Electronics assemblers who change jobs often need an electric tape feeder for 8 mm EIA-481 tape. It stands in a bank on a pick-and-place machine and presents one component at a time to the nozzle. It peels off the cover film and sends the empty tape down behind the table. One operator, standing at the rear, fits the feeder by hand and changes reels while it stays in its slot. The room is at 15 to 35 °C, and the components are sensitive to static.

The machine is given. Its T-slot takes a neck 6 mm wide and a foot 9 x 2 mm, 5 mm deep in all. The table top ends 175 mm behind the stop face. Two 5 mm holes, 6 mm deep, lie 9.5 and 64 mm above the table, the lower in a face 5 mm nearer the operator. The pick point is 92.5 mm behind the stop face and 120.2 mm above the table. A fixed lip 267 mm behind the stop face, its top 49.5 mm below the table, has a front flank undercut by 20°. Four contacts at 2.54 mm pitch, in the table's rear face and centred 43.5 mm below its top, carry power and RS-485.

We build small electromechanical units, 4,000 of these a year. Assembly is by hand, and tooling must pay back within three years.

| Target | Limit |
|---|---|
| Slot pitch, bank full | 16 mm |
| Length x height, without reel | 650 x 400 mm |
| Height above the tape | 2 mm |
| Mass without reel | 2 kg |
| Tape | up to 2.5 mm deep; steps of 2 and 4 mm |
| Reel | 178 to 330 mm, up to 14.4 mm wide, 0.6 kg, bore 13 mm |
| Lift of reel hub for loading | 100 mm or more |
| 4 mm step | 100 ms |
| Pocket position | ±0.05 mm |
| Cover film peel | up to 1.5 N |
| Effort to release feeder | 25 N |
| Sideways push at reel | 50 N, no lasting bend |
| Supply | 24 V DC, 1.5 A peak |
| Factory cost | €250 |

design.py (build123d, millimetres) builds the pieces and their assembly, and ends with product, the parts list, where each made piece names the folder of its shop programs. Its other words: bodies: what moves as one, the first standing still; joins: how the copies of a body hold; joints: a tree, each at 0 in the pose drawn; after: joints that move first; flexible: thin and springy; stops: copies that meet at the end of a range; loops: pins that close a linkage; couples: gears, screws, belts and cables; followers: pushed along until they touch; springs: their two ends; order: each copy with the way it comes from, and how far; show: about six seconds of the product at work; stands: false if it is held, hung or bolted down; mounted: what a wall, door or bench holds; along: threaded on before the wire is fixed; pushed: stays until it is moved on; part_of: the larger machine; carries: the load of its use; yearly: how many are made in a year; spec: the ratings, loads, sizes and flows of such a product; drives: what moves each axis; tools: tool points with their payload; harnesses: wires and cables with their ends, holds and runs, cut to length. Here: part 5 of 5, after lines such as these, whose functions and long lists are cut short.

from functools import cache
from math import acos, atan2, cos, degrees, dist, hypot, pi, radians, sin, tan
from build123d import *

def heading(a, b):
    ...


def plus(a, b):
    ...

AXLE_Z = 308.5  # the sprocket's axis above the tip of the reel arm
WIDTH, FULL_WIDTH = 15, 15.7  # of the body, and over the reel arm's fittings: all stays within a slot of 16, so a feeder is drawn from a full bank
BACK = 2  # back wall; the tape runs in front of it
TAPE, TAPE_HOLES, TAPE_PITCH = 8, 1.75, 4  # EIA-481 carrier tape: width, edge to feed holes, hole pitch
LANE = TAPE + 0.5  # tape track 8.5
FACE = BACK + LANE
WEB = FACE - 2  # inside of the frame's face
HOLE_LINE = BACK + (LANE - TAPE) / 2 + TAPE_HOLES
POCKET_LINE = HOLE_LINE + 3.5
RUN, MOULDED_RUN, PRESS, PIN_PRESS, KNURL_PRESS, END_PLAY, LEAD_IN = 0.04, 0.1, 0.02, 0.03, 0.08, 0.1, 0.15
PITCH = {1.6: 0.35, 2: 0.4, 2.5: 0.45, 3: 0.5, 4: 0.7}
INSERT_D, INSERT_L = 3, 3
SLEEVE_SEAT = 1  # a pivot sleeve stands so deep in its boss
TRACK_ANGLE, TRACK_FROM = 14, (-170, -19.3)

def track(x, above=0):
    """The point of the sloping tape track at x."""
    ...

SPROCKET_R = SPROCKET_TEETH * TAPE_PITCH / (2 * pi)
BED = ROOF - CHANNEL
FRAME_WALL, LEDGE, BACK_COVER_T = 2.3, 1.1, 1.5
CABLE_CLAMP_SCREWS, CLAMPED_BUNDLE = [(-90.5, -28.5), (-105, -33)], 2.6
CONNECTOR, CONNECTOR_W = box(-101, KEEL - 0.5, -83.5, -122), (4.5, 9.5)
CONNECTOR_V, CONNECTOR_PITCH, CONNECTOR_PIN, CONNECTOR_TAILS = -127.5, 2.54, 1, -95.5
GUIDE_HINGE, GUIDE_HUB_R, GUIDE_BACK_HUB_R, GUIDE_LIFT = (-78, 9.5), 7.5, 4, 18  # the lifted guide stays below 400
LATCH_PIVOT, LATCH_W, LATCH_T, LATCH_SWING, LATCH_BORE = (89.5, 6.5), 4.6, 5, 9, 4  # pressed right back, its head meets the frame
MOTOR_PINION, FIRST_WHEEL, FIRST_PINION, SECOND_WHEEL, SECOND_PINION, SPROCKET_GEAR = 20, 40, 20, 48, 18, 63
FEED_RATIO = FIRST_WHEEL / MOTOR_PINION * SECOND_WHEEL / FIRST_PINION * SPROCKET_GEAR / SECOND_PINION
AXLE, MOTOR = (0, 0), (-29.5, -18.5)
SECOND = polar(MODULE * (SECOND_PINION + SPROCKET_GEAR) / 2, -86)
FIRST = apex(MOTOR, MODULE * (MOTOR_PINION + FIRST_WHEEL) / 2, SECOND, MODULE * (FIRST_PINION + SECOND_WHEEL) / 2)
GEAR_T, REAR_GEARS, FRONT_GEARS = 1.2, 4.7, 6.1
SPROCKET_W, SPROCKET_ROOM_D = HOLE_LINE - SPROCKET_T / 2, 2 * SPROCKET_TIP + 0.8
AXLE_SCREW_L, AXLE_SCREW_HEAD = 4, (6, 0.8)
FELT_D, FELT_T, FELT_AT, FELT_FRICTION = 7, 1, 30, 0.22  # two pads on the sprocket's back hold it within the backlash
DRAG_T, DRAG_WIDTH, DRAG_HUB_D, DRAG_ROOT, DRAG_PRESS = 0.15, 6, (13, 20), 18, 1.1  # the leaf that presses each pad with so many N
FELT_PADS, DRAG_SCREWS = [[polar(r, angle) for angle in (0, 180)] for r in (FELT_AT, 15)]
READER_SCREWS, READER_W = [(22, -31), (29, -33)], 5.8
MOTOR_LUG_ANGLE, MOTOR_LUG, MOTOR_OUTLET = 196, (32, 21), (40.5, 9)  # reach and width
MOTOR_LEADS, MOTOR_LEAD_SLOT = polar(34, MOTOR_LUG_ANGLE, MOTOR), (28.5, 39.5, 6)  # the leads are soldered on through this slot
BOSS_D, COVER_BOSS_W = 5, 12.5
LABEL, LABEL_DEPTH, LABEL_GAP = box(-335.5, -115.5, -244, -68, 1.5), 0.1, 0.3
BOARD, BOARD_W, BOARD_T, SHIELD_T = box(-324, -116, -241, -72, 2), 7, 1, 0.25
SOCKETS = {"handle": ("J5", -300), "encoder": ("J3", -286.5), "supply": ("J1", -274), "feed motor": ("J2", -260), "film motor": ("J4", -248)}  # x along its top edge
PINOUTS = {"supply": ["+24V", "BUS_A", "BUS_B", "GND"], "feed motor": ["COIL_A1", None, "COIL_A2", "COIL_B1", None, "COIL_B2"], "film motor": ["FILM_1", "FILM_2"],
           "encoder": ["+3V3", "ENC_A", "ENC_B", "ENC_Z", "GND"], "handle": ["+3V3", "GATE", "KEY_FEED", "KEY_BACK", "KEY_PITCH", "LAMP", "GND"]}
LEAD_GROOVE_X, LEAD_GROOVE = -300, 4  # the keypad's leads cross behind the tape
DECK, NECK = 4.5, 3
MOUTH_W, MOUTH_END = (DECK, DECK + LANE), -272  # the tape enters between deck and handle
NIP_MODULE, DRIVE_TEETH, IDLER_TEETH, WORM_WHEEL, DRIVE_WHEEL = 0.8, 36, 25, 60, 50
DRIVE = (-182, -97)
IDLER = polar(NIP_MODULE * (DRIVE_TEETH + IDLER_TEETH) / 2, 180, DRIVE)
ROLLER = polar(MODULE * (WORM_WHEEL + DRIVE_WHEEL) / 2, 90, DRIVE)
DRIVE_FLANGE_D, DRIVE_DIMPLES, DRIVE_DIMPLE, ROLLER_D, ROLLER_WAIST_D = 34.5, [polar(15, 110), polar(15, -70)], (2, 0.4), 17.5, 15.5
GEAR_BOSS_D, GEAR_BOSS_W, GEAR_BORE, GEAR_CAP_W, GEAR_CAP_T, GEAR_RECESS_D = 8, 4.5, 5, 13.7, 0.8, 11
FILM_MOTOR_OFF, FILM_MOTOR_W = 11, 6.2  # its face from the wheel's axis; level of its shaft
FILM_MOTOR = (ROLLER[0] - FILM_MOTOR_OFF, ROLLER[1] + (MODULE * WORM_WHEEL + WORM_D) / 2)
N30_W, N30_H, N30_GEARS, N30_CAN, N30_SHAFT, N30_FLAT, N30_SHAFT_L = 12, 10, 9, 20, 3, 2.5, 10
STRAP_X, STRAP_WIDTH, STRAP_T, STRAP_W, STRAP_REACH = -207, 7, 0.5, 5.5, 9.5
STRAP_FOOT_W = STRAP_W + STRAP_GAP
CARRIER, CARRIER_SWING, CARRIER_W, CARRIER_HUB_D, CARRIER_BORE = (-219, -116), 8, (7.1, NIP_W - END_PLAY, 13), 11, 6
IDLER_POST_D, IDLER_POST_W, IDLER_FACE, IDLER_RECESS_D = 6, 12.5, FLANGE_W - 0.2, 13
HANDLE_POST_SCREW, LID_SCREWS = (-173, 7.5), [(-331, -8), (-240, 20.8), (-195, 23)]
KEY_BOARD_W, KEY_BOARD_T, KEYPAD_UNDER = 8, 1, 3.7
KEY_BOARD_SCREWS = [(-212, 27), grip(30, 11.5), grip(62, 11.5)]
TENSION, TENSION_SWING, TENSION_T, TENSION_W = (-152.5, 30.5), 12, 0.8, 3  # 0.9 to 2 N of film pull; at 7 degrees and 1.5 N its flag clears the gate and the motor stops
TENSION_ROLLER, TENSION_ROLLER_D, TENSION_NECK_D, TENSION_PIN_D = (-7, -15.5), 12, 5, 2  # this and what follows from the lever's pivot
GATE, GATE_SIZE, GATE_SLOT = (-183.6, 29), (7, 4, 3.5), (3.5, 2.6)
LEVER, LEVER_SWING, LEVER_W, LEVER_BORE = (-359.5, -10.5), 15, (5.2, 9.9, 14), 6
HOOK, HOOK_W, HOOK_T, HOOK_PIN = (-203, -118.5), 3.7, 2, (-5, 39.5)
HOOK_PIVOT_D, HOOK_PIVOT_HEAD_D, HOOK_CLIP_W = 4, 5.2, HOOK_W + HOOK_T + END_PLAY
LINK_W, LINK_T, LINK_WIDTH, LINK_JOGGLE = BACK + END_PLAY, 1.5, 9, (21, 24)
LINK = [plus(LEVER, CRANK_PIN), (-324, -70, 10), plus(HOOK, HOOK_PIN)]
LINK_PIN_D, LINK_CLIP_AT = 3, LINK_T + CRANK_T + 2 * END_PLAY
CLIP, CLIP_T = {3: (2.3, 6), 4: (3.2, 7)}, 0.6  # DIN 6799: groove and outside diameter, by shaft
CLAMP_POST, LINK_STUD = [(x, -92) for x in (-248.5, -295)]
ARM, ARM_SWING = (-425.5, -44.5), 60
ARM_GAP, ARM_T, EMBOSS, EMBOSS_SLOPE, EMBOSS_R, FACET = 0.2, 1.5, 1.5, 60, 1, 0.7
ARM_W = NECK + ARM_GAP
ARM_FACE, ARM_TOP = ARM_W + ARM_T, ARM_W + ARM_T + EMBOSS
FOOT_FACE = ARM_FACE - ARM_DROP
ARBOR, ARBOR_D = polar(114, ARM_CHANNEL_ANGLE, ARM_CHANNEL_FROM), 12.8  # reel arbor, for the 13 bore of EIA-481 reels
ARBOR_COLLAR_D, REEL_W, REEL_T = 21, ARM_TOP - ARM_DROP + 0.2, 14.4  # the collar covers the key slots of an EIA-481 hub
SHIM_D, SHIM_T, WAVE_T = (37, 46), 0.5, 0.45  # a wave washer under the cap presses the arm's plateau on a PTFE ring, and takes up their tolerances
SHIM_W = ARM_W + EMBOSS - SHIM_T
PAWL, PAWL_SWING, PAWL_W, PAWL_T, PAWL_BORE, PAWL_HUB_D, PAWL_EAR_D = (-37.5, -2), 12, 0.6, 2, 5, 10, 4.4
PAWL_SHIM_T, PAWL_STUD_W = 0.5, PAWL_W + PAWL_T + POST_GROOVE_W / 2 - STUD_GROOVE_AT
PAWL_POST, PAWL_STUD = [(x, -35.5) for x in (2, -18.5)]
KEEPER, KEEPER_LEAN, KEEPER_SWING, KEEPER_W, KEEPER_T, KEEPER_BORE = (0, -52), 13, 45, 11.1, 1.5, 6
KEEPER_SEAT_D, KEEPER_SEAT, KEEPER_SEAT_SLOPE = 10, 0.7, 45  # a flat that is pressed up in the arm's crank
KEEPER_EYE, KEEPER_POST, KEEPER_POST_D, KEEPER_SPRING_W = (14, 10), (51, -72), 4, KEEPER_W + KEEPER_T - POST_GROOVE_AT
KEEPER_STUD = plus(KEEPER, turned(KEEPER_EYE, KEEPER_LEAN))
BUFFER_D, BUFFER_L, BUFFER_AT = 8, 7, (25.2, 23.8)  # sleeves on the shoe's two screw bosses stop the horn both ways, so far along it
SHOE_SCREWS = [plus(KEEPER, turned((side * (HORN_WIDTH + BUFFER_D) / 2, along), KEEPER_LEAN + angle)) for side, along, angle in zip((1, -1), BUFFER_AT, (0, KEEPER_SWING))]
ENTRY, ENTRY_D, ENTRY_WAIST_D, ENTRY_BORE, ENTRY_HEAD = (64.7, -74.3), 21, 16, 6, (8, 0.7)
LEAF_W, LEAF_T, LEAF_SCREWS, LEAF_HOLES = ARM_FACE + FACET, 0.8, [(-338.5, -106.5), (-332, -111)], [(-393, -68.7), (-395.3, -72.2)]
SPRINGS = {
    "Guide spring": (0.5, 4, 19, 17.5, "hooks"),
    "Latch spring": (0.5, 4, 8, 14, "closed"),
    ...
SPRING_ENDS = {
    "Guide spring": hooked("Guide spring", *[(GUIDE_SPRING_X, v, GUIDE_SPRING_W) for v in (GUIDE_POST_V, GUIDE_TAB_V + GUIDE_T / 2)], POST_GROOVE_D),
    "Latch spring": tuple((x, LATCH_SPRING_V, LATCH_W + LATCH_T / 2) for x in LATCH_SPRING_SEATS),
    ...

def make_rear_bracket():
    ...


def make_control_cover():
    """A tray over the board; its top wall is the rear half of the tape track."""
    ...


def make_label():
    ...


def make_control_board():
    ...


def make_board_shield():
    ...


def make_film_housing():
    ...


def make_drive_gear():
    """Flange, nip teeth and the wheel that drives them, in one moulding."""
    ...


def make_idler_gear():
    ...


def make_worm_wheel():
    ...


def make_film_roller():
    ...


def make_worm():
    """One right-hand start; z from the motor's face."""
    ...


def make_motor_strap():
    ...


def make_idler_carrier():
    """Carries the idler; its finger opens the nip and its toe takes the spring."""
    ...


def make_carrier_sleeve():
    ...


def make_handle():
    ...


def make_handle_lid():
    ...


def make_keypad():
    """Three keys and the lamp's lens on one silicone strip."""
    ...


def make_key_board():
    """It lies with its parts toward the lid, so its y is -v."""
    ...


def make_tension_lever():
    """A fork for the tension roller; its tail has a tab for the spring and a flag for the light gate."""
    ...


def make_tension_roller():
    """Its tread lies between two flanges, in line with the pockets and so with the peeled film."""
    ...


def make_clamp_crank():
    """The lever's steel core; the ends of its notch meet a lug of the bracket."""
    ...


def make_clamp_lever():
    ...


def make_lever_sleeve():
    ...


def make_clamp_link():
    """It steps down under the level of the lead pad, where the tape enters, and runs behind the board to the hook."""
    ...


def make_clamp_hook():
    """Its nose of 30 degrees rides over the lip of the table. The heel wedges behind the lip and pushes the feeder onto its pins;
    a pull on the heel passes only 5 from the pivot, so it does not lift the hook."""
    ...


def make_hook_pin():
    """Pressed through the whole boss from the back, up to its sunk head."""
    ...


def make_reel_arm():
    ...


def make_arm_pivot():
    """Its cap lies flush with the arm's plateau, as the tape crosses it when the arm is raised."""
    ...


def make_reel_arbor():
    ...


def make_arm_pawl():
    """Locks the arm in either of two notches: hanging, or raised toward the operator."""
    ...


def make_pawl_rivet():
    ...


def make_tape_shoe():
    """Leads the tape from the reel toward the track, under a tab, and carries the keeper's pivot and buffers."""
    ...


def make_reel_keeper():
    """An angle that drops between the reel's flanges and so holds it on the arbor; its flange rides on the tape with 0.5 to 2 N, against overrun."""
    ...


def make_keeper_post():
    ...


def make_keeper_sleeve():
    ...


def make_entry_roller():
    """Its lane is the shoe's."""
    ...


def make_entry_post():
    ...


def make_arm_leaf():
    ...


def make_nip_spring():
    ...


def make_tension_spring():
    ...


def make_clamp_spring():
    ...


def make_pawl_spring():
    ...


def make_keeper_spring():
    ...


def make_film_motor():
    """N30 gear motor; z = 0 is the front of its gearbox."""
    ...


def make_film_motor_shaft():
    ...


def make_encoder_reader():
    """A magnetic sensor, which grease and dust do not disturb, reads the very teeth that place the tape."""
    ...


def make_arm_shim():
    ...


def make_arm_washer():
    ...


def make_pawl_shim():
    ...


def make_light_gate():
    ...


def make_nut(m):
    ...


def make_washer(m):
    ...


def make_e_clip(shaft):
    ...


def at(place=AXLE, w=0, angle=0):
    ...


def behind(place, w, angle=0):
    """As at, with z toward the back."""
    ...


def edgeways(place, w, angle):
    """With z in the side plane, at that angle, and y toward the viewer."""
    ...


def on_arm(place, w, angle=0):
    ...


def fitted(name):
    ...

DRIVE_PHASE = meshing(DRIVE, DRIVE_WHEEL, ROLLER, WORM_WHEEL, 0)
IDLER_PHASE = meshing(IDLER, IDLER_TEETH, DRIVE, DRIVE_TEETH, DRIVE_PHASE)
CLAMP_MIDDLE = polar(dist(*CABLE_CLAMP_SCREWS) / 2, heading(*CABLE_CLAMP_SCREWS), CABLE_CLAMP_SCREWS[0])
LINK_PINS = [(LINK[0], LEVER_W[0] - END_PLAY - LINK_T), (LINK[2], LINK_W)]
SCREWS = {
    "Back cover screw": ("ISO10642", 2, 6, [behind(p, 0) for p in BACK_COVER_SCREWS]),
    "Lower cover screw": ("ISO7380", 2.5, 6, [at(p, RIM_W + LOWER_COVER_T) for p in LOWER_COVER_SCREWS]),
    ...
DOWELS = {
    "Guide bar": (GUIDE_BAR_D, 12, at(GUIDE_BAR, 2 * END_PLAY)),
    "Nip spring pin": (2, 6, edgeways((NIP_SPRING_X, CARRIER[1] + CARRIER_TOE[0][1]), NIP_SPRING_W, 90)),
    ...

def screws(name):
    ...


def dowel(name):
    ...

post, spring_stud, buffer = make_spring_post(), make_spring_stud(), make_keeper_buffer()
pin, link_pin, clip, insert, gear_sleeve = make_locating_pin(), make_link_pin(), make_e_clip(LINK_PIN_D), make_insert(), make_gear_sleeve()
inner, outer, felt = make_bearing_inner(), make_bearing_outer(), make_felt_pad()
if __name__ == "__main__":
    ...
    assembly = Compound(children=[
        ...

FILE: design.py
        *[at(p, BACK_COVER_T + DRAG_T, 90) * make_nut(2) for p in DRAG_SCREWS],  # Drag nut
        *[at(p, SPROCKET_W - FELT_T) * felt for p in FELT_PADS],  # Felt pad
        at() * make_encoder_reader(),  # Encoder reader-1
        at() * make_rear_bracket(),  # Rear bracket-1
        at() * make_control_cover(),  # Control cover-1
        at(w=WIDTH - LABEL_DEPTH) * make_label(),  # Label-1
        at(w=BOARD_W) * make_control_board(),  # Control board-1
        at(w=BOARD_W - SHIELD_T) * make_board_shield(),  # Board shield-1
        at() * make_film_housing(),  # Film housing-1
        edgeways(FILM_MOTOR, FILM_MOTOR_W, 0) * make_film_motor(),  # Film motor-1
        edgeways(FILM_MOTOR, FILM_MOTOR_W, 0) * make_film_motor_shaft(),  # Film motor shaft-1
        edgeways(FILM_MOTOR, FILM_MOTOR_W, 0) * make_worm(),  # Worm-1
        at((STRAP_X, FILM_MOTOR[1]), STRAP_FOOT_W) * make_motor_strap(),  # Motor strap-1
        at(ROLLER) * make_worm_wheel(),  # Worm wheel-1
        at(ROLLER) * make_film_roller(),  # Film roller-1
        at(DRIVE, 0, DRIVE_PHASE) * make_drive_gear(),  # Drive gear-1
        *[at(p, GEAR_BOSS_W - SLEEVE_SEAT) * gear_sleeve for p in (DRIVE, ROLLER)],  # Gear sleeve
        at(CARRIER) * make_idler_carrier(),  # Idler carrier-1
        at(CARRIER, CARRIER_W[0] - END_PLAY - SLEEVE_SEAT) * make_carrier_sleeve(),  # Carrier sleeve-1
        at(IDLER, 0, IDLER_PHASE) * make_idler_gear(),  # Idler gear-1
        at(IDLER, IDLER_POST_W) * make_washer(3),  # Post washer-2
        dowel("Nip spring pin"),  # Nip spring pin-1
        fitted("Nip spring") * make_nip_spring(),  # Nip spring-1
        at() * make_handle(),  # Handle-1
        at() * make_handle_lid(),  # Handle lid-1
        dowel("Handle dowel"),  # Handle dowel-1
        *[behind(p, BACK) * insert for p in (*LID_SCREWS, HANDLE_POST_SCREW)],  # Insert

        *[behind(p, KEY_BOARD_W + KEY_BOARD_T) * insert for p in KEY_BOARD_SCREWS],  # Insert
        at() * make_keypad(),  # Keypad-1
        behind(AXLE, KEY_BOARD_W + KEY_BOARD_T) * make_key_board(),  # Key board-1
        behind(GATE, KEY_BOARD_W) * make_light_gate(),  # Light gate-1
        at(TENSION) * make_tension_lever(),  # Tension lever-1
        dowel("Tension pivot"),  # Tension pivot-1
        at(plus(TENSION, TENSION_ROLLER)) * make_tension_roller(),  # Tension roller-1
        dowel("Tension roller pin"),  # Tension roller pin-1
        fitted("Tension spring") * make_tension_spring(),  # Tension spring-1
        at(LEVER) * make_clamp_lever(),  # Clamp lever-1
        at(LEVER, LEVER_W[0]) * make_clamp_crank(),  # Clamp crank-1
        at(LEVER, LEVER_W[0] - END_PLAY - SLEEVE_SEAT) * make_lever_sleeve(),  # Lever sleeve-1
        at() * make_clamp_link(),  # Clamp link-1
        at(HOOK, HOOK_W) * make_clamp_hook(),  # Clamp hook-1
        *[at(p, w) * link_pin for p, w in LINK_PINS],  # Link pin
        *[at(p, w + LINK_CLIP_AT) * clip for p, w in LINK_PINS],  # E-clip
        at(HOOK) * make_hook_pin(),  # Hook pin-1
        at(HOOK, HOOK_CLIP_W) * make_e_clip(HOOK_PIVOT_D),  # Hook clip-1
        at(CLAMP_POST) * post,  # Spring post-2
        at(LINK_STUD, LINK_W) * spring_stud,  # Spring stud-1
        fitted("Clamp spring") * make_clamp_spring(),  # Clamp spring-1
        at(ARM, ARM_W) * make_reel_arm(),  # Reel arm-1
        at(ARM, NECK - SLEEVE_SEAT) * make_arm_pivot(),  # Arm pivot-1
        at(ARM, SHIM_W) * make_arm_shim(),  # Arm shim-1
        at(ARM, ARM_FACE) * make_arm_washer(),  # Arm washer-1
        at(w=LEAF_W) * make_arm_leaf(),  # Arm leaf-1
        on_arm(ARBOR, FOOT_FACE) * make_reel_arbor(),  # Reel arbor-1
        on_arm(PAWL, PAWL_W) * make_arm_pawl(),  # Arm pawl-1
        on_arm(PAWL, ARM_W - PAWL_SHIM_T) * make_pawl_shim(),  # Pawl shim-1
        on_arm(PAWL, 0) * make_pawl_rivet(),  # Pawl rivet-1
        dowel("Pawl stop pin"),  # Pawl stop pin-1
        behind(plus(ARM, PAWL_POST), ARM_TOP) * post,  # Spring post-3
        on_arm(PAWL_STUD, PAWL_STUD_W) * spring_stud,  # Spring stud-2
        fitted("Pawl spring") * make_pawl_spring(),  # Pawl spring-1
        at(ARM) * make_tape_shoe(),  # Tape shoe-1
        on_arm(KEEPER, KEEPER_W, KEEPER_LEAN) * make_reel_keeper(),  # Reel keeper-1
        on_arm(KEEPER, KEEPER_W - END_PLAY - SLEEVE_SEAT) * make_keeper_sleeve(),  # Keeper sleeve-1
        *[on_arm(p, ARM_TOP) * buffer for p in SHOE_SCREWS],  # Keeper buffer
        behind(plus(ARM, KEEPER), ARM_W + EMBOSS + KEEPER_SEAT) * make_nut(3),  # Keeper nut-1
        on_arm(KEEPER_POST, FOOT_FACE) * make_keeper_post(),  # Keeper post-1
        behind(plus(ARM, KEEPER_STUD), KEEPER_W + KEEPER_T) * post,  # Spring post-4
        fitted("Keeper spring") * make_keeper_spring(),  # Keeper spring-1
        on_arm(ENTRY, 0) * make_entry_roller(),  # Entry roller-1
        on_arm(ENTRY, FOOT_FACE) * make_entry_post(),  # Entry post-1
        *screws("Back cover screw"),  # Back cover screw
        *screws("Lower cover screw"),  # Lower cover screw
        *screws("Side plate screw"),  # Side plate screw
        *screws("Chute plate screw"),  # Chute plate screw
        *screws("Rail screw"),  # Rail screw
        *screws("Rail stud"),  # Rail stud
        *screws("Earth screw"),  # Earth screw
        *screws("Connector screw"),  # Connector screw
        *screws("Cable clamp screw"),  # Cable clamp screw
        *screws("Latch screw"),  # Latch screw
        *screws("Support screw"),  # Support screw
        *screws("Gear plate screw"),  # Gear plate screw
        *screws("Feed motor screw"),  # Feed motor screw
        *screws("Reader screw"),  # Reader screw
        *screws("Sprocket screw"),  # Sprocket screw
        *screws("Drag screw"),  # Drag screw
        *screws("Lap screw"),  # Lap screw
        *screws("Cover screw"),  # Cover screw
        *screws("Board screw"),  # Board screw
        *screws("Tab screw"),  # Tab screw
        *screws("Gear screw"),  # Gear screw
        *screws("Idler screw"),  # Idler screw
        *screws("Carrier screw"),  # Carrier screw
        *screws("Strap screw"),  # Strap screw
        *screws("Worm screw"),  # Worm screw
        *screws("Handle screw"),  # Handle screw
        *screws("Lid screw"),  # Lid screw
        *screws("Handle post screw"),  # Handle post screw
        *screws("Key board screw"),  # Key board screw
        *screws("Lever screw"),  # Lever screw
        *screws("Pivot screw"),  # Pivot screw
        *screws("Shoe screw"),  # Shoe screw
        *screws("Keeper screw"),  # Keeper screw
        *screws("Leaf screw"),  # Leaf screw
    ])


# ---- Product
FROM_FRONT, FROM_BACK, FROM_ABOVE, FROM_BELOW, FROM_NOSE, FROM_REAR = [0, -1, 0], [0, 1, 0], [0, 0, 1], [0, 0, -1], [1, 0, 0], [-1, 0, 0]
FEED_MOTOR = "flat hybrid stepper motor 46 x 6.5, D shaft, 1.8 deg, 24 V 0.5 A, 0.02 N m"
FILM_GEAR_MOTOR = "micro metal gear motor N30, 12 V, 5:1, 5000 rpm, 0.003 N m"
BEARING = "shielded ball bearing MR85ZZ, 5 x 8 x 2.5, greased for life"
PATCH = " with locking patch"  # adhesive to DIN 267-27, on the screws of pivots, drives and joints that carry the reel
LOCKED = ["Rail stud", *[f"{name} screw" for name in ("Rail", "Latch", "Support", "Gear plate", "Feed motor", "Reader", "Sprocket", "Lap", "Gear", "Idler", "Carrier", "Strap",
                                                      "Worm", "Drag", "Lever", "Pivot", "Shoe", "Keeper")]]
TAPE_PULL, FILM_PULL = 3, 1.5  # N: drag of a full reel and the track; the hardest peel and the rollers
FELT_DRAG = len(FELT_PADS) * DRAG_PRESS * FELT_FRICTION * FELT_AT  # N mm
LEADER = 160  # empty tape that is run through before the first pocket


def xyz(place, w=None):
    return [place[0], -(place[2] if w is None else w), place[1] + AXLE_Z]


def thread(male, d, z0, z1, place=AXLE):
    return {"male": male, "d": d, "pitch": PITCH[d], "from": [*place, z0], "to": [*place, z1]}


def made(material, finish, *names, **more):
    return {name: {"folder": name.lower().replace(" ", "_"), "material": material, "finish": finish, **more} for name in names}


def copies(name, count=None):
    return [f"{name}-{k + 1}" for k in range(count or len(SCREWS[name][3]))]


def hinge(name, moves, place, w, on="frame", way=1, **more):
    """way 1 turns anticlockwise as seen from the gear side."""
    return {"name": name, "type": "hinge", "on": on, "moves": moves, "at": xyz(place, w), "axis": [0, -way, 0], **more}


def put(way, *names, travel=30):
    """One step for each name; a name of the screw list puts all its copies."""
    return [{"put": copies(name) if name in SCREWS else name.split(", "), "from": way, "travel": travel} for name in names]


def toward(angle):
    return [round(cos(radians(angle)), 3), 0, round(sin(radians(angle)), 3)]


def plug(name):
    return {"board": "Control board-1", "ref": SOCKETS[name][0]}


def taped(on, place, angle):
    return {"by": "tape", "on": on, "at": xyz(place), "along": toward(angle)}


def run(*way, **more):
    return {"via": [xyz(step) if isinstance(step, tuple) else step for step in way], **more}


def wires(name, size, colours, amps):
    """From a socket of the control board, pin by pin, to the end of the same name."""
    pins = [(k, net) for k, net in enumerate(PINOUTS[name], 1) if net]
    return [[net, f"{name} plug.{k}", f"{name}.{far}", f"{size} PTFE {colour}", 0.06 if "BUS" in net else amps] for far, ((k, net), colour) in enumerate(zip(pins, colours.split()), 1)]


def fed(length, tension):
    def turn(d):
        return degrees(2 * length / d)

    return {"index": turn(2 * SPROCKET_R), "film motor": -DRIVE_WHEEL * turn(NIP_MODULE * DRIVE_TEETH), "tension": tension,
            "tension roller": turn(TENSION_ROLLER_D), "film roller": -turn(ROLLER_WAIST_D), "entry roller": -turn(ENTRY_WAIST_D)}


def group(name, first, *steps):
    return {"group": name, "steps": [{"put": first.split(", ")}, *[step for some in steps for step in some]]}


product = {
    "name": "Electric SMT tape feeder, 8 mm",
    "yearly": 4000,
    "part_of": "pick-and-place machine",
    "stands": False,
    "mounted": ["Slide rail-1"],  # the table also holds both locating pins and the clamp hook
    "pieces": {
        **made("aluminium A380", "aluminium", "Frame", "Rear bracket"),
        **made("aluminium 5052-H32", "aluminium", "Back cover"),
        **made("aluminium 5052-H32", "#efefea paint", "Lower cover"),
        **made("aluminium 6061-T6", "aluminium", "Entry roller"),
        **made("zinc", "zinc", "Idler carrier", "Tape shoe"),
        **made("stainless steel 304", "stainless steel", "Side plate", "Chute plate", "Connector clamp", "Cable clamp", "Gear plate", "Motor strap",
               "Tension lever", "Clamp link"),
        **made("stainless steel 303", "stainless steel", "Slide rail", "Spring post", "Spring stud", "Link pin", "Hook pin", "Latch sleeve", "Gear sleeve", "Lever sleeve",
               "Keeper sleeve", "Sprocket axle"),
        **made("stainless steel 304", "stainless steel", "Pawl rivet", "Keeper post", "Entry post", "Reel arbor", set=True),
        **made("stainless steel 420", "stainless steel", "Sprocket", "Locating pin", "Hinge pin", "Reel keeper", "Arm pawl"),
        **made("stainless steel 17-4PH", "stainless steel", "Tape guide"),
        **made("stainless spring steel 301", "stainless steel", "Tape support", "Drag spring", flexible=True),
        **made("spring steel", "steel", "Arm leaf"),
        **made("spring steel", "blackened steel", *SPRINGS),
        **made("structural steel S355", "zinc", "Reel arm"),
        **made("alloy steel 42CrMo4", "nickel", "Arm pivot"),
        **made("steel C45", "blackened steel", "Clamp hook"),
        **made("steel C45", "nickel", "Guide latch", "Clamp crank"),
        **made("free-cutting steel 11SMnPb30", "blackened steel", "Carrier sleeve"),
        **made("alloy steel 42CrMo4", "steel", "Motor pinion", "First wheel", "First pinion", "Second wheel", "Second pinion", "Sprocket gear"),
        **made("bronze CuAl10", "bronze", "First post", "Second post"),
        **made("brass C360", "brass", "Worm"),
        **made("acetal (POM)", "#e6e6df plastic", "Drive gear", "Film roller", "Tension roller"),
        **made("PA6", "#e6e6df plastic", "Idler gear", "Worm wheel"),
        **made("PC-ABS", "#202126 plastic", "Control cover", "Film housing"),  # an antistatic grade
        **made("PA6", "black plastic", "Clamp lever"),  # its steel crank takes the load
        **made("PA6-GF30", "black plastic", "Handle", "Handle lid"),
        **made("silicone", "clear", "Keypad"),
        **made("felt", "grey felt", "Felt pad"),
        **made("PET", "black plastic", "Board shield"),
        **made("PET", "white plastic", "Label"),
        **made("FR4", "green plastic", "Control board", "Key board"),
        "Feed motor base": {"bought": FEED_MOTOR, "material": "aluminium", "finish": "aluminium", "grams": 22},
        "Feed motor stator": {"bought": FEED_MOTOR, "material": "steel", "finish": "black plastic", "grams": 32},
        "Feed motor shaft": {"bought": FEED_MOTOR, "material": "steel", "finish": "steel", "grams": 0.5},
        "Film motor": {"bought": FILM_GEAR_MOTOR, "material": "steel", "finish": "zinc steel", "grams": 9.3},
        "Film motor shaft": {"bought": FILM_GEAR_MOTOR, "material": "steel", "finish": "steel", "grams": 0.7},
        "Bearing inner ring": {"bought": BEARING, "material": "steel", "finish": "steel", "grams": 0.1},
        "Bearing outer ring": {"bought": BEARING, "material": "steel", "finish": "steel", "grams": 0.2},
        "Preload washer": {"bought": "wave spring washer 5.1 x 6.2 x 0.08, 5 N", "material": "spring steel", "finish": "steel", "grams": 0.01, "flexible": True},
        "Axle screw": {"bought": f"ultra-low-head socket screw M3 x {AXLE_SCREW_L}, head 6 x 0.8," + PATCH, "material": "steel", "finish": "zinc steel", "grams": 0.35,
                       "threads": [thread(True, 3, 0, -AXLE_SCREW_L)]},
        "Encoder reader": {"bought": "magnetoresistive encoder reader with bias magnet, for steel teeth at 4 mm pitch, 3.3 V, 512 counts and an index a pitch, with leads",
                           "material": "plastic", "finish": "black plastic", "grams": 1.5, "threads": [thread(False, 2, WEB, READER_W + 0.7, p) for p in READER_SCREWS]},
        "Light gate": {"bought": "photo interrupter, slot 3.5, 3.3 V", "material": "plastic", "finish": "black plastic", "grams": 0.1},
        "Connector": {"bought": "spring-pin connector 4-way, 2.54 pitch, 24 V 2 A, gold plated", "material": "plastic", "finish": "black plastic", "grams": 2},
        "Arm shim": {"bought": f"PTFE washer {SHIM_D[0]} x {SHIM_D[1]} x {SHIM_T}", "material": "PTFE", "finish": "white plastic", "grams": 0.6},
        "Arm washer": {"bought": "wave spring washer 17.3 x 23.7 x 0.25, four waves, 0.8 high, 60 N at 0.45", "material": "spring steel", "finish": "steel", "grams": 0.4, "flexible": True},
        "Keeper buffer": {"bought": f"polyurethane buffer sleeve {BOSS_D} x {BUFFER_D} x {BUFFER_L}, 95 Shore A", "material": "polyurethane rubber", "finish": "black rubber", "grams": 0.25},
        "Pawl shim": {"bought": "shim washer DIN 988, 5 x 10 x 0.5", "material": "stainless steel", "finish": "stainless steel", "grams": 0.23},
        "Axle washer": {"bought": "large washer ISO7093 M4, 12 x 1", "material": "steel", "finish": "zinc steel", "grams": 0.8},
        "Post washer": {"bought": "large washer ISO7093 M3, 9 x 0.8", "material": "steel", "finish": "zinc steel", "grams": 0.35},
        "Sprocket washer": {"bought": "plain washer 1.8 x 4 x 0.3", "material": "steel", "finish": "zinc steel", "grams": 0.02},
        "Cable clamp washer": {"bought": "DIN137 M2"},
        "Axle nut": {"bought": "ISO4032 M4" + PATCH, "finish": "blackened steel"},
        "Post nut": {"bought": "ISO4032 M3" + PATCH, "finish": "blackened steel"},
        "Keeper nut": {"bought": "ISO4032 M3", "finish": "zinc steel"},
        "Drag nut": {"bought": "ISO4035 M2", "finish": "zinc steel"},
        "Insert": {"bought": f"INSERT M2x{INSERT_L}"},
        "E-clip": {"bought": f"DIN6799 {CLIP[LINK_PIN_D][0]}"},
        "Hook clip": {"bought": f"DIN6799 {CLIP[HOOK_PIVOT_D][0]}"},
        **{name: {"bought": f"{standard} M{m}x{length}" + (PATCH if name in LOCKED else ""), "finish": "zinc steel"} for name, (standard, m, length, _) in SCREWS.items()},
        **{name: {"bought": f"ISO2338 {d}x{length}", "material": "stainless steel", "finish": "stainless steel"} for name, (d, length, _) in DOWELS.items()},
    },
    "bodies": {
        "frame": ["Frame-1"],
        "sprocket": ["Sprocket-1", "Sprocket gear-1", *copies("Sprocket screw"), *copies("Sprocket washer", 3), *copies("Bearing outer ring", 2)],
        "second gear": ["Second wheel-1", "Second pinion-1"],
        "first gear": ["First wheel-1", "First pinion-1"],
        "feed rotor": ["Feed motor shaft-1", "Motor pinion-1"],
        "guide": ["Tape guide-1", "Guide bar-1"],
        "latch": ["Guide latch-1"],
        "drive gear": ["Drive gear-1"],
        "worm wheel": ["Worm wheel-1"],
        "worm": ["Film motor shaft-1", "Worm-1", "Worm screw-1"],
        "film roller": ["Film roller-1"],
        "carrier": ["Idler carrier-1", "Post washer-2", "Idler screw-1", "Nip spring pin-1"],
        "idler": ["Idler gear-1"],
        "tension lever": ["Tension lever-1", "Tension pivot-1", "Tension roller pin-1"],
        "tension roller": ["Tension roller-1"],
        "lever": ["Clamp lever-1", "Clamp crank-1"],
        "link": ["Clamp link-1", "Spring stud-1", *copies("Link pin", 2), *copies("E-clip", 2)],
        "hook": ["Clamp hook-1"],
        "arm": ["Reel arm-1", "Reel arbor-1", "Pawl rivet-1", "Pawl shim-1", "Pawl stop pin-1", "Spring post-3", "Tape shoe-1", *copies("Shoe screw"), *copies("Keeper buffer", 2),
                "Keeper sleeve-1", "Keeper screw-1", "Keeper nut-1", "Keeper post-1", "Entry post-1"],
        "pawl": ["Arm pawl-1", "Spring stud-2"],
        "keeper": ["Reel keeper-1", "Spring post-4"],
        "entry roller": ["Entry roller-1"],
    },
    "joins": [
        *[[a, b, "press"] for a, b in (
            ("Locating pin-1", "Frame-1"), ("Locating pin-2", "Frame-1"), ("Hinge pin-1", "Frame-1"), ("Spring post-1", "Frame-1"), ("First post-1", "Gear plate-1"),
            ("Motor pinion-1", "Feed motor shaft-1"), ("First pinion-1", "First wheel-1"), ("Second pinion-1", "Second wheel-1"), ("Bearing outer ring-1", "Sprocket gear-1"),
            ("Bearing outer ring-2", "Sprocket gear-1"), ("Nip spring pin-1", "Idler carrier-1"), ("Handle dowel-1", "Rear bracket-1"),
            ("Tension roller pin-1", "Tension lever-1"), ("Link pin-1", "Clamp link-1"), ("Link pin-2", "Clamp link-1"), ("Hook pin-1", "Rear bracket-1"),
            ("Spring post-2", "Rear bracket-1"), ("Spring post-3", "Reel arm-1"), ("Pawl stop pin-1", "Reel arm-1"),
            ("Spring stud-1", "Clamp link-1"), ("Spring stud-2", "Arm pawl-1"), ("Spring post-4", "Reel keeper-1"))],
        *[[insert, "Handle-1", "press"] for insert in copies("Insert", 7)],  # melted in with a hot tip
        ["Guide bar-1", "Tape guide-1", "weld"],  # both welds are made by laser
        ["Tension pivot-1", "Tension lever-1", "weld"],
        ["Label-1", "Control cover-1", "glue"],
        *[[felt, "Drag spring-1", "glue"] for felt in copies("Felt pad", 2)],
        ["Light gate-1", "Key board-1", "solder"],
        *[[riveted, "Reel arm-1", "stake"] for riveted in ("Pawl rivet-1", "Keeper post-1", "Entry post-1", "Reel arbor-1")],
    ],
    "joints": [
        hinge("index", "sprocket", AXLE, HOLE_LINE, way=-1),
        hinge("second gear", "second gear", SECOND, FRONT_GEARS, way=-1),
        hinge("first gear", "first gear", FIRST, FRONT_GEARS, way=-1),
        hinge("feed motor", "feed rotor", MOTOR, WEB, way=-1),
        hinge("film", "drive gear", DRIVE, FACE),
        hinge("worm wheel", "worm wheel", ROLLER, FILM_MOTOR_W),
        {"name": "film motor", "type": "hinge", "on": "frame", "moves": "worm", "at": xyz(FILM_MOTOR, FILM_MOTOR_W), "axis": [1, 0, 0]},
        hinge("film roller", "film roller", ROLLER, FACE),
        hinge("nip", "carrier", CARRIER, FACE, range=[0, CARRIER_SWING]),
        hinge("idler", "idler", IDLER, FACE, on="carrier"),
        hinge("tension", "tension lever", TENSION, TENSION_W, range=[0, TENSION_SWING]),
        hinge("tension roller", "tension roller", plus(TENSION, TENSION_ROLLER), FACE, on="tension lever"),
        hinge("latch", "latch", LATCH_PIVOT, POCKET_LINE, range=[0, LATCH_SWING]),
        hinge("guide", "guide", GUIDE_HINGE, POCKET_LINE, range=[0, GUIDE_LIFT], after={"latch": LATCH_SWING}, holds_by=["Guide latch-1", "Guide bar-1"]),
        hinge("clamp", "lever", LEVER, POCKET_LINE, way=-1, range=[0, LEVER_SWING]),
        hinge("link", "link", LINK[0], LEVER_W[0], on="lever"),
        hinge("hook", "hook", HOOK, HOOK_W),
        hinge("arm", "arm", ARM, ARM_W, way=-1, range=[0, ARM_SWING], after={"pawl": PAWL_SWING}, holds_by=["Arm pawl-1", "Rear bracket-1"]),
        hinge("pawl", "pawl", plus(ARM, PAWL), PAWL_W, on="arm", way=-1, range=[0, PAWL_SWING]),
        hinge("keeper", "keeper", plus(ARM, KEEPER), KEEPER_W, on="arm", range=[0, KEEPER_SWING]),
        hinge("entry roller", "entry roller", plus(ARM, ENTRY), FACE, on="arm"),
    ],
    "loops": [{"between": ["link", "hook"], "at": xyz(LINK[2], HOOK_W), "axis": FROM_FRONT}],
    "stops": [{"joint": joint, "at": end, "between": [a, b]} for joint, ends, a, b in (
        ("nip", (0,), "Idler gear-1", "Drive gear-1"),  # with the film between the teeth; the empty nip closes 0.4 degrees more
        ("nip", (CARRIER_SWING,), "Idler carrier-1", "Rear bracket-1"),
        ("tension", (0, TENSION_SWING), "Tension lever-1", "Handle-1"),
        ("latch", (0,), "Guide latch-1", "Guide bar-1"),
        ("latch", (LATCH_SWING,), "Guide latch-1", "Frame-1"),
        ("guide", (0, GUIDE_LIFT), "Tape guide-1", "Frame-1"),
        ("clamp", (0, LEVER_SWING), "Clamp crank-1", "Rear bracket-1"),  # on the table the hook wedges just before 0
        ("arm", (0,), "Reel arm-1", "Rear bracket-1"),
        ("arm", (ARM_SWING,), "Arm pawl-1", "Rear bracket-1"),
        ("pawl", (0,), "Arm pawl-1", "Rear bracket-1"),
        ("pawl", (PAWL_SWING,), "Arm pawl-1", "Pawl stop pin-1"),
        ("keeper", (0,), "Reel keeper-1", "Keeper buffer-1"),
        ("keeper", (KEEPER_SWING,), "Reel keeper-1", "Keeper buffer-2")) for end in ends],
    "couples": [
        {"follows": "second gear", "drive": "index", "ratio": -SPROCKET_GEAR / SECOND_PINION, "between": ["Second pinion-1", "Sprocket gear-1"]},
        {"follows": "first gear", "drive": "second gear", "ratio": -SECOND_WHEEL / FIRST_PINION, "between": ["First pinion-1", "Second wheel-1"]},
        {"follows": "feed motor", "drive": "first gear", "ratio": -FIRST_WHEEL / MOTOR_PINION, "between": ["Motor pinion-1", "First wheel-1"]},
        {"follows": "worm wheel", "drive": "film motor", "ratio": 1 / WORM_WHEEL, "between": ["Worm wheel-1", "Worm-1"]},
        {"follows": "film", "drive": "worm wheel", "ratio": -WORM_WHEEL / DRIVE_WHEEL, "between": ["Drive gear-1", "Worm wheel-1"]},
    ],
    "followers": [{"joint": "idler", "between": ["Idler gear-1", "Drive gear-1"], "pushed": True}],  # it runs free when the nip is open
    "springs": [{"copy": f"{name}-1", "from": [a, xyz(SPRING_ENDS[name][0])], "to": [b, xyz(SPRING_ENDS[name][1])]} for name, a, b in (
        ("Guide spring", "frame", "guide"), ("Latch spring", "frame", "latch"), ("Nip spring", "frame", "carrier"), ("Tension spring", "frame", "tension lever"),
        ("Clamp spring", "frame", "link"), ("Pawl spring", "arm", "pawl"), ("Keeper spring", "arm", "keeper"))],
    "drives": [
        # 0.014 N m running and 0.02 holding x 16.8 x 0.85; 450 rpm at the motor is 100 mm of tape a second
        {"joint": "index", "by": ["Feed motor base-1", "Feed motor shaft-1"], "rated": 0.2, "peak": 0.28, "speed": 160, "brake": False},
        # at the worm; x 50 x 0.3 pulls the film with 3 N, and 3800 rpm under load is 115 mm of film a second; the bridge's limit of 0.33 A sets the peak
        {"joint": "film motor", "by": ["Film motor-1", "Film motor shaft-1"], "rated": 0.003, "peak": 0.0045, "speed": 22800, "brake": False},
    ],
    "tools": [{"on": "Reel arbor-1", "at": xyz(plus(ARM, ARBOR), REEL_W + REEL_T / 2), "payload_kg": 0.6},  # a full 330 reel
              {"on": "Sprocket-1", "at": xyz((0, SPROCKET_R), HOLE_LINE), "payload_kg": 0.01}],  # the tape in the track
    "carries": [{"on": ["Reel arbor-1"], "newtons": 6}],
    # Feed motor: two bridges, 0.5 A a coil, J2, Nose harness. Encoder reader: 3.3 V, J3, Nose harness. Film motor: one bridge at half duty, 0.3 A, J4,
    # Film harness. Keys, lamp and the tension lever's light gate: key board, 3.3 V, J5, Handle harness. The machine's stop button cuts the 24 V.
    "harnesses": [
        {"name": "Nose", "after": "Board screw-1",
         "ends": {"supply plug": plug("supply"), "feed motor plug": plug("feed motor"), "encoder plug": plug("encoder"),
                  "supply": {"on": "Connector-1", "by": "solder", "at": xyz((CONNECTOR_TAILS, CONNECTOR[2][1]), sum(CONNECTOR_W) / 2), "out": FROM_ABOVE, "row": FROM_NOSE, "pitch": 1.5},
                  "feed motor": {"on": "Feed motor stator-1", "by": "solder", "at": xyz(MOTOR_LEADS, FACE), "out": FROM_BACK, "row": toward(MOTOR_LUG_ANGLE), "pitch": 2},
                  "encoder": {"on": "Encoder reader-1", "by": "lead", "at": xyz((17, -31, 7.4)), "out": toward(200), "row": toward(290), "pitch": 0.8}},
         "holds": {"under gears": taped("Frame-1", (0, -39, WEB - 1), 183), "under sprocket": taped("Frame-1", (-20.5, -40.3, WEB - 1), 183),
                   "past motor": taped("Frame-1", (-58, -41, WEB - 1), 180), "join": taped("Frame-1", (-82, -43, WEB - 1.4), 180),
                   "clamp": {"by": "Cable clamp-1", "at": xyz(CLAMP_MIDDLE, WEB - CLAMPED_BUNDLE / 2), "along": toward(heading(*CABLE_CLAMP_SCREWS) - 90)},
                   "hollow": taped("Frame-1", (-113, -106, BACK + 1), 160), "over tunnel": taped("Frame-1", (-145, -58, WEB - 1), 95),
                   "joint": taped("Frame-1", (-157, -37, WEB - 1.7), 180), "duct": taped("Rear bracket-1", (-200, -34.5, DECK + 1.7), 185),
                   "fan": taped("Rear bracket-1", (-242.5, -47.5, DECK + 1.7), 205)},
         "runs": [run("encoder", 20, "under gears", 21, "under sprocket", 40, (-33, -40.5, 5.5), (-43, -40.5, 5), "past motor", 25, "join"),
                  run("feed motor", 29, (-66, -32, 4.5), (-73, -41, 6), "join"),
                  run("join", 24, (-92, -41, 7), "clamp", 70, (-102, -25.5, 6.5), (-125, -29, 6), "joint"),
                  run("supply", 28, (-98, -112, 5), "hollow", 70, (-126.5, -99, 2.7), (-132.5, -94.5, 1.7), (-138.5, -89.5, 1.7), (-143, -84, 2.8), (-144, -75, 5), "over tunnel",
                      29, (-148, -42, 7), "joint", cover="twisted"),
                  run("joint", 44, (-172, -33.3, 6.4), "duct", 48, (-215, -37, 6.4), "fan", cover="tape"),
                  run("fan", 33, (-257, -58, 8), "feed motor plug"),
                  run("fan", 44, (-268, -59, 8), "supply plug", cover="twisted"),
                  run("fan", 55, (-257, -52.5, 6.5), (-279, -59, 8), "encoder plug")],
         "wires": [*wires("supply", "AWG28", "red yellow blue black", 0.5), *wires("feed motor", "AWG28", "black green red blue", 0.5),
                   *wires("encoder", "AWG30", "red white green yellow black", 0.03)]},
        {"name": "Film", "after": "Board screw-1",
         "ends": {"film motor plug": plug("film motor"),
                  "film motor": {"on": "Film motor-1", "by": "solder", "at": xyz((FILM_MOTOR[0] - N30_GEARS - N30_CAN - 3, FILM_MOTOR[1]), FILM_MOTOR_W), "out": FROM_REAR,
                                 "row": FROM_ABOVE, "pitch": 8}},
         "runs": [run("film motor", 30, (-242, -56, 8), "film motor plug", cover="twisted")],
         "wires": wires("film motor", "AWG28", "red black", 0.3)},
        {"name": "Handle", "after": "Gear screw-1",
         "ends": {"handle plug": plug("handle"), "handle": {"board": "Key board-1", "ref": "J1", "after": "Key board screw-1"}},
         "holds": {name: taped("Rear bracket-1", (LEAD_GROOVE_X, v, BACK + 1.15), -90) for name, v in (("over track", -46), ("under track", -54))},
         "runs": [run("handle", 48, (-314, -24, 6.5), (-304, -33.5, 6.3), "over track", 8, "under track", 19, "handle plug")],
         "wires": wires("handle", "AWG30", "red white brown orange yellow green black", 0.02)},
    ],
    "order": [  # the feed gears, the worm and the metal pivots are greased as they go in
        {"put": ["Frame-1"]},
        *put(FROM_NOSE, "Locating pin-1, Locating pin-2"),
        *put(FROM_FRONT, "Spring post-1"),
        *put(FROM_BELOW, "Slide rail-1", "Rail screw"),
        *put(FROM_FRONT, "Rail stud", "Earth screw"),
        group("second gear", "Second pinion-1", put(FROM_FRONT, "Second wheel-1")),
        group("first gear", "First pinion-1", put(FROM_BACK, "First wheel-1")),
        group("gear train", "Gear plate-1", put(FROM_BACK, "@second gear", "Second post-1", "@first gear", "First post-1")),
        *put(FROM_BACK, "@gear train"),
        *put(FROM_FRONT, "Gear plate screw", "Post washer-1", "Post nut-1"),
        *put(FROM_BACK, "Sprocket axle-1"),
        *put(FROM_FRONT, "Axle washer-1", "Axle nut-1"),
        group("feed motor", "Feed motor base-1, Feed motor stator-1, Feed motor shaft-1", put(FROM_BACK, "Motor pinion-1")),
        *put(FROM_FRONT, "@feed motor", "Feed motor screw"),
        *put(FROM_BACK, "Encoder reader-1"),
        *put(FROM_FRONT, "Reader screw"),
        group("sprocket", "Sprocket gear-1", put(FROM_BACK, "Bearing inner ring-1, Bearing outer ring-1", "Sprocket-1", ", ".join(copies("Sprocket washer", 3)), "Sprocket screw"),
              put(FROM_FRONT, "Bearing inner ring-2, Bearing outer ring-2")),
        *put(FROM_BACK, "@sprocket", "Preload washer-1", "Axle screw-1"),
        *put(FROM_FRONT, "Connector-1", "Connector clamp-1", "Connector screw"),
        group("bracket", "Rear bracket-1", put(FROM_FRONT, "Handle dowel-1, Spring post-2"), put(FROM_BACK, "Hook pin-1")),
        *put(FROM_BACK, "@bracket", "Lap screw"),
        group("link", "Clamp link-1", put(FROM_FRONT, "Link pin-1, Link pin-2, Spring stud-1")),
        *put(FROM_FRONT, "@link", "Clamp hook-1", "Lever sleeve-1", "Clamp crank-1"),
        *put(FROM_REAR, "E-clip-1, E-clip-2, Hook clip-1", travel=6),
        *put(FROM_FRONT, "Clamp lever-1", "Lever screw", "Clamp spring-1"),
        group("film motor", "Film motor-1, Film motor shaft-1", put(FROM_NOSE, "Worm-1"), put(FROM_FRONT, "Worm screw")),
        *put(FROM_FRONT, "@film motor", "Motor strap-1", "Strap screw", "Worm wheel-1", "Board shield-1", "Control board-1", "Board screw"),
        *put(FROM_BACK, "Cable clamp-1", "Cable clamp washer-1, Cable clamp washer-2", "Cable clamp screw"),
        *put(FROM_FRONT, "Film housing-1", "Tab screw"),
        group("carrier", "Idler carrier-1", put(FROM_BELOW, "Nip spring pin-1"), put(FROM_ABOVE, "Nip spring-1", travel=3), put(FROM_FRONT, "Idler gear-1", "Post washer-2", "Idler screw")),
        *put(FROM_FRONT, "@carrier", "Carrier sleeve-1", "Carrier screw", "Drive gear-1", "Film roller-1", "Gear sleeve-1, Gear sleeve-2", "Gear screw"),
        group("tension lever", "Tension lever-1", put(FROM_NOSE, "Tension roller-1"), put(FROM_FRONT, "Tension roller pin-1, Tension pivot-1")),
        group("key board", "Key board-1", put(FROM_BACK, "Light gate-1")),
        group("handle", "Handle-1", put(FROM_BACK, ", ".join(copies("Insert", 7)), "Keypad-1", "@key board", "Key board screw", "Tension spring-1", "@tension lever",
                                        "Handle lid-1", "Lid screw")),
        *put(FROM_FRONT, "@handle", "Handle screw"),
        *put(FROM_BACK, "Handle post screw"),
        group("pawl", "Arm pawl-1", put(FROM_FRONT, "Spring stud-2")),
        group("keeper", "Reel keeper-1", put(FROM_BACK, "Spring post-4")),
        group("shoe", "Tape shoe-1", put(FROM_BACK, "Keeper buffer-1, Keeper buffer-2")),
        group("arm", "Reel arm-1", put(FROM_BACK, "Pawl stop pin-1, Spring post-3", "Pawl shim-1", "@pawl", "Pawl rivet-1"),
              put(FROM_FRONT, "Keeper post-1", "Reel arbor-1", "Entry roller-1", "Entry post-1", "@shoe"), put(FROM_BACK, "Shoe screw", "Pawl spring-1"),
              put(toward(KEEPER_LEAN - 90), "@keeper"), put(FROM_FRONT, "Keeper sleeve-1", "Keeper screw"), put(FROM_BACK, "Keeper nut-1"), put(FROM_FRONT, "Keeper spring-1")),
        *put(FROM_FRONT, "Arm shim-1", "@arm", "Arm washer-1", "Arm pivot-1"),
        *put(FROM_BACK, "Pivot screw"),
        *put(FROM_FRONT, "Arm leaf-1", "Leaf screw", "Control cover-1", "Cover screw", "Label-1"),
        group("back cover", "Back cover-1", put(FROM_FRONT, "Drag spring-1"), put(FROM_BACK, "Drag screw"), put(FROM_FRONT, "Drag nut-1, Drag nut-2", "Felt pad-1, Felt pad-2")),
        *put(FROM_BACK, "@back cover", "Back cover screw"),
        *put(FROM_ABOVE, "Tape support-1", "Support screw"),
        *put(FROM_FRONT, "Side plate-1", "Side plate screw", "Chute plate-1", "Chute plate screw", "Lower cover-1", "Lower cover screw"),
        group("guide", "Tape guide-1", put(FROM_FRONT, "Guide bar-1")),
        *put([0.9, 0, 1], "@guide", travel=45),
        *put(FROM_FRONT, "Hinge pin-1", "Guide spring-1"),
        *put(FROM_NOSE, "Latch spring-1"),
        {"put": ["Guide latch-1"], "path": [[-3.2, 0, 0], [0, 0, 45]]},
        *put(FROM_FRONT, "Latch sleeve-1", "Latch screw"),
    ],
    "show": [
        {"move": {"latch": LATCH_SWING, "pawl": PAWL_SWING, "clamp": LEVER_SWING}, "seconds": 0.3},
        {"move": {"guide": GUIDE_LIFT, "nip": CARRIER_SWING, "arm": ARM_SWING, "keeper": KEEPER_SWING}, "seconds": 1},
        {"move": {"guide": 0, "nip": 0, "arm": 0, "keeper": 0}, "seconds": 1},
        {"move": {"latch": 0, "pawl": 0, "clamp": 0}, "seconds": 0.3},
        {"move": fed(LEADER, 8), "seconds": 2, "steady": True},
        *[{"move": fed(LEADER + TAPE_PITCH * k, 3 if k % 2 else 8), "seconds": 0.3} for k in range(1, 7)],
    ],
    "spec": {
        "size": [578, FULL_WIDTH, 345],
        "grams": 1500,
        "volts": 24,
        "watts": 12,
        "range_c": [15, 35],
        "work": [{"drive": "feed motor", "by": "motor", "out": "index", "travel": 360 / FEED_RATIO, "newtons": TAPE_PULL * SPROCKET_R + FELT_DRAG, "rated": 14},
                 {"drive": "film motor", "by": "motor", "out": "film", "travel": 360 / DRIVE_WHEEL, "newtons": FILM_PULL * NIP_MODULE * DRIVE_TEETH / 2, "rated": 3}],
        "mates": [["Frame-1", "tape track 8", xyz((30, BED), BACK + LANE / 2), [1, 0, 0]],
                  ["Control cover-1", "tape track 8", xyz(track(LEAD_GROOVE_X - 6), sum(MOUTH_W) / 2), toward(TRACK_ANGLE)],
                  ["Reel arbor-1", "reel arbor", xyz(plus(ARM, ARBOR), REEL_W), FROM_FRONT]],
    },
}
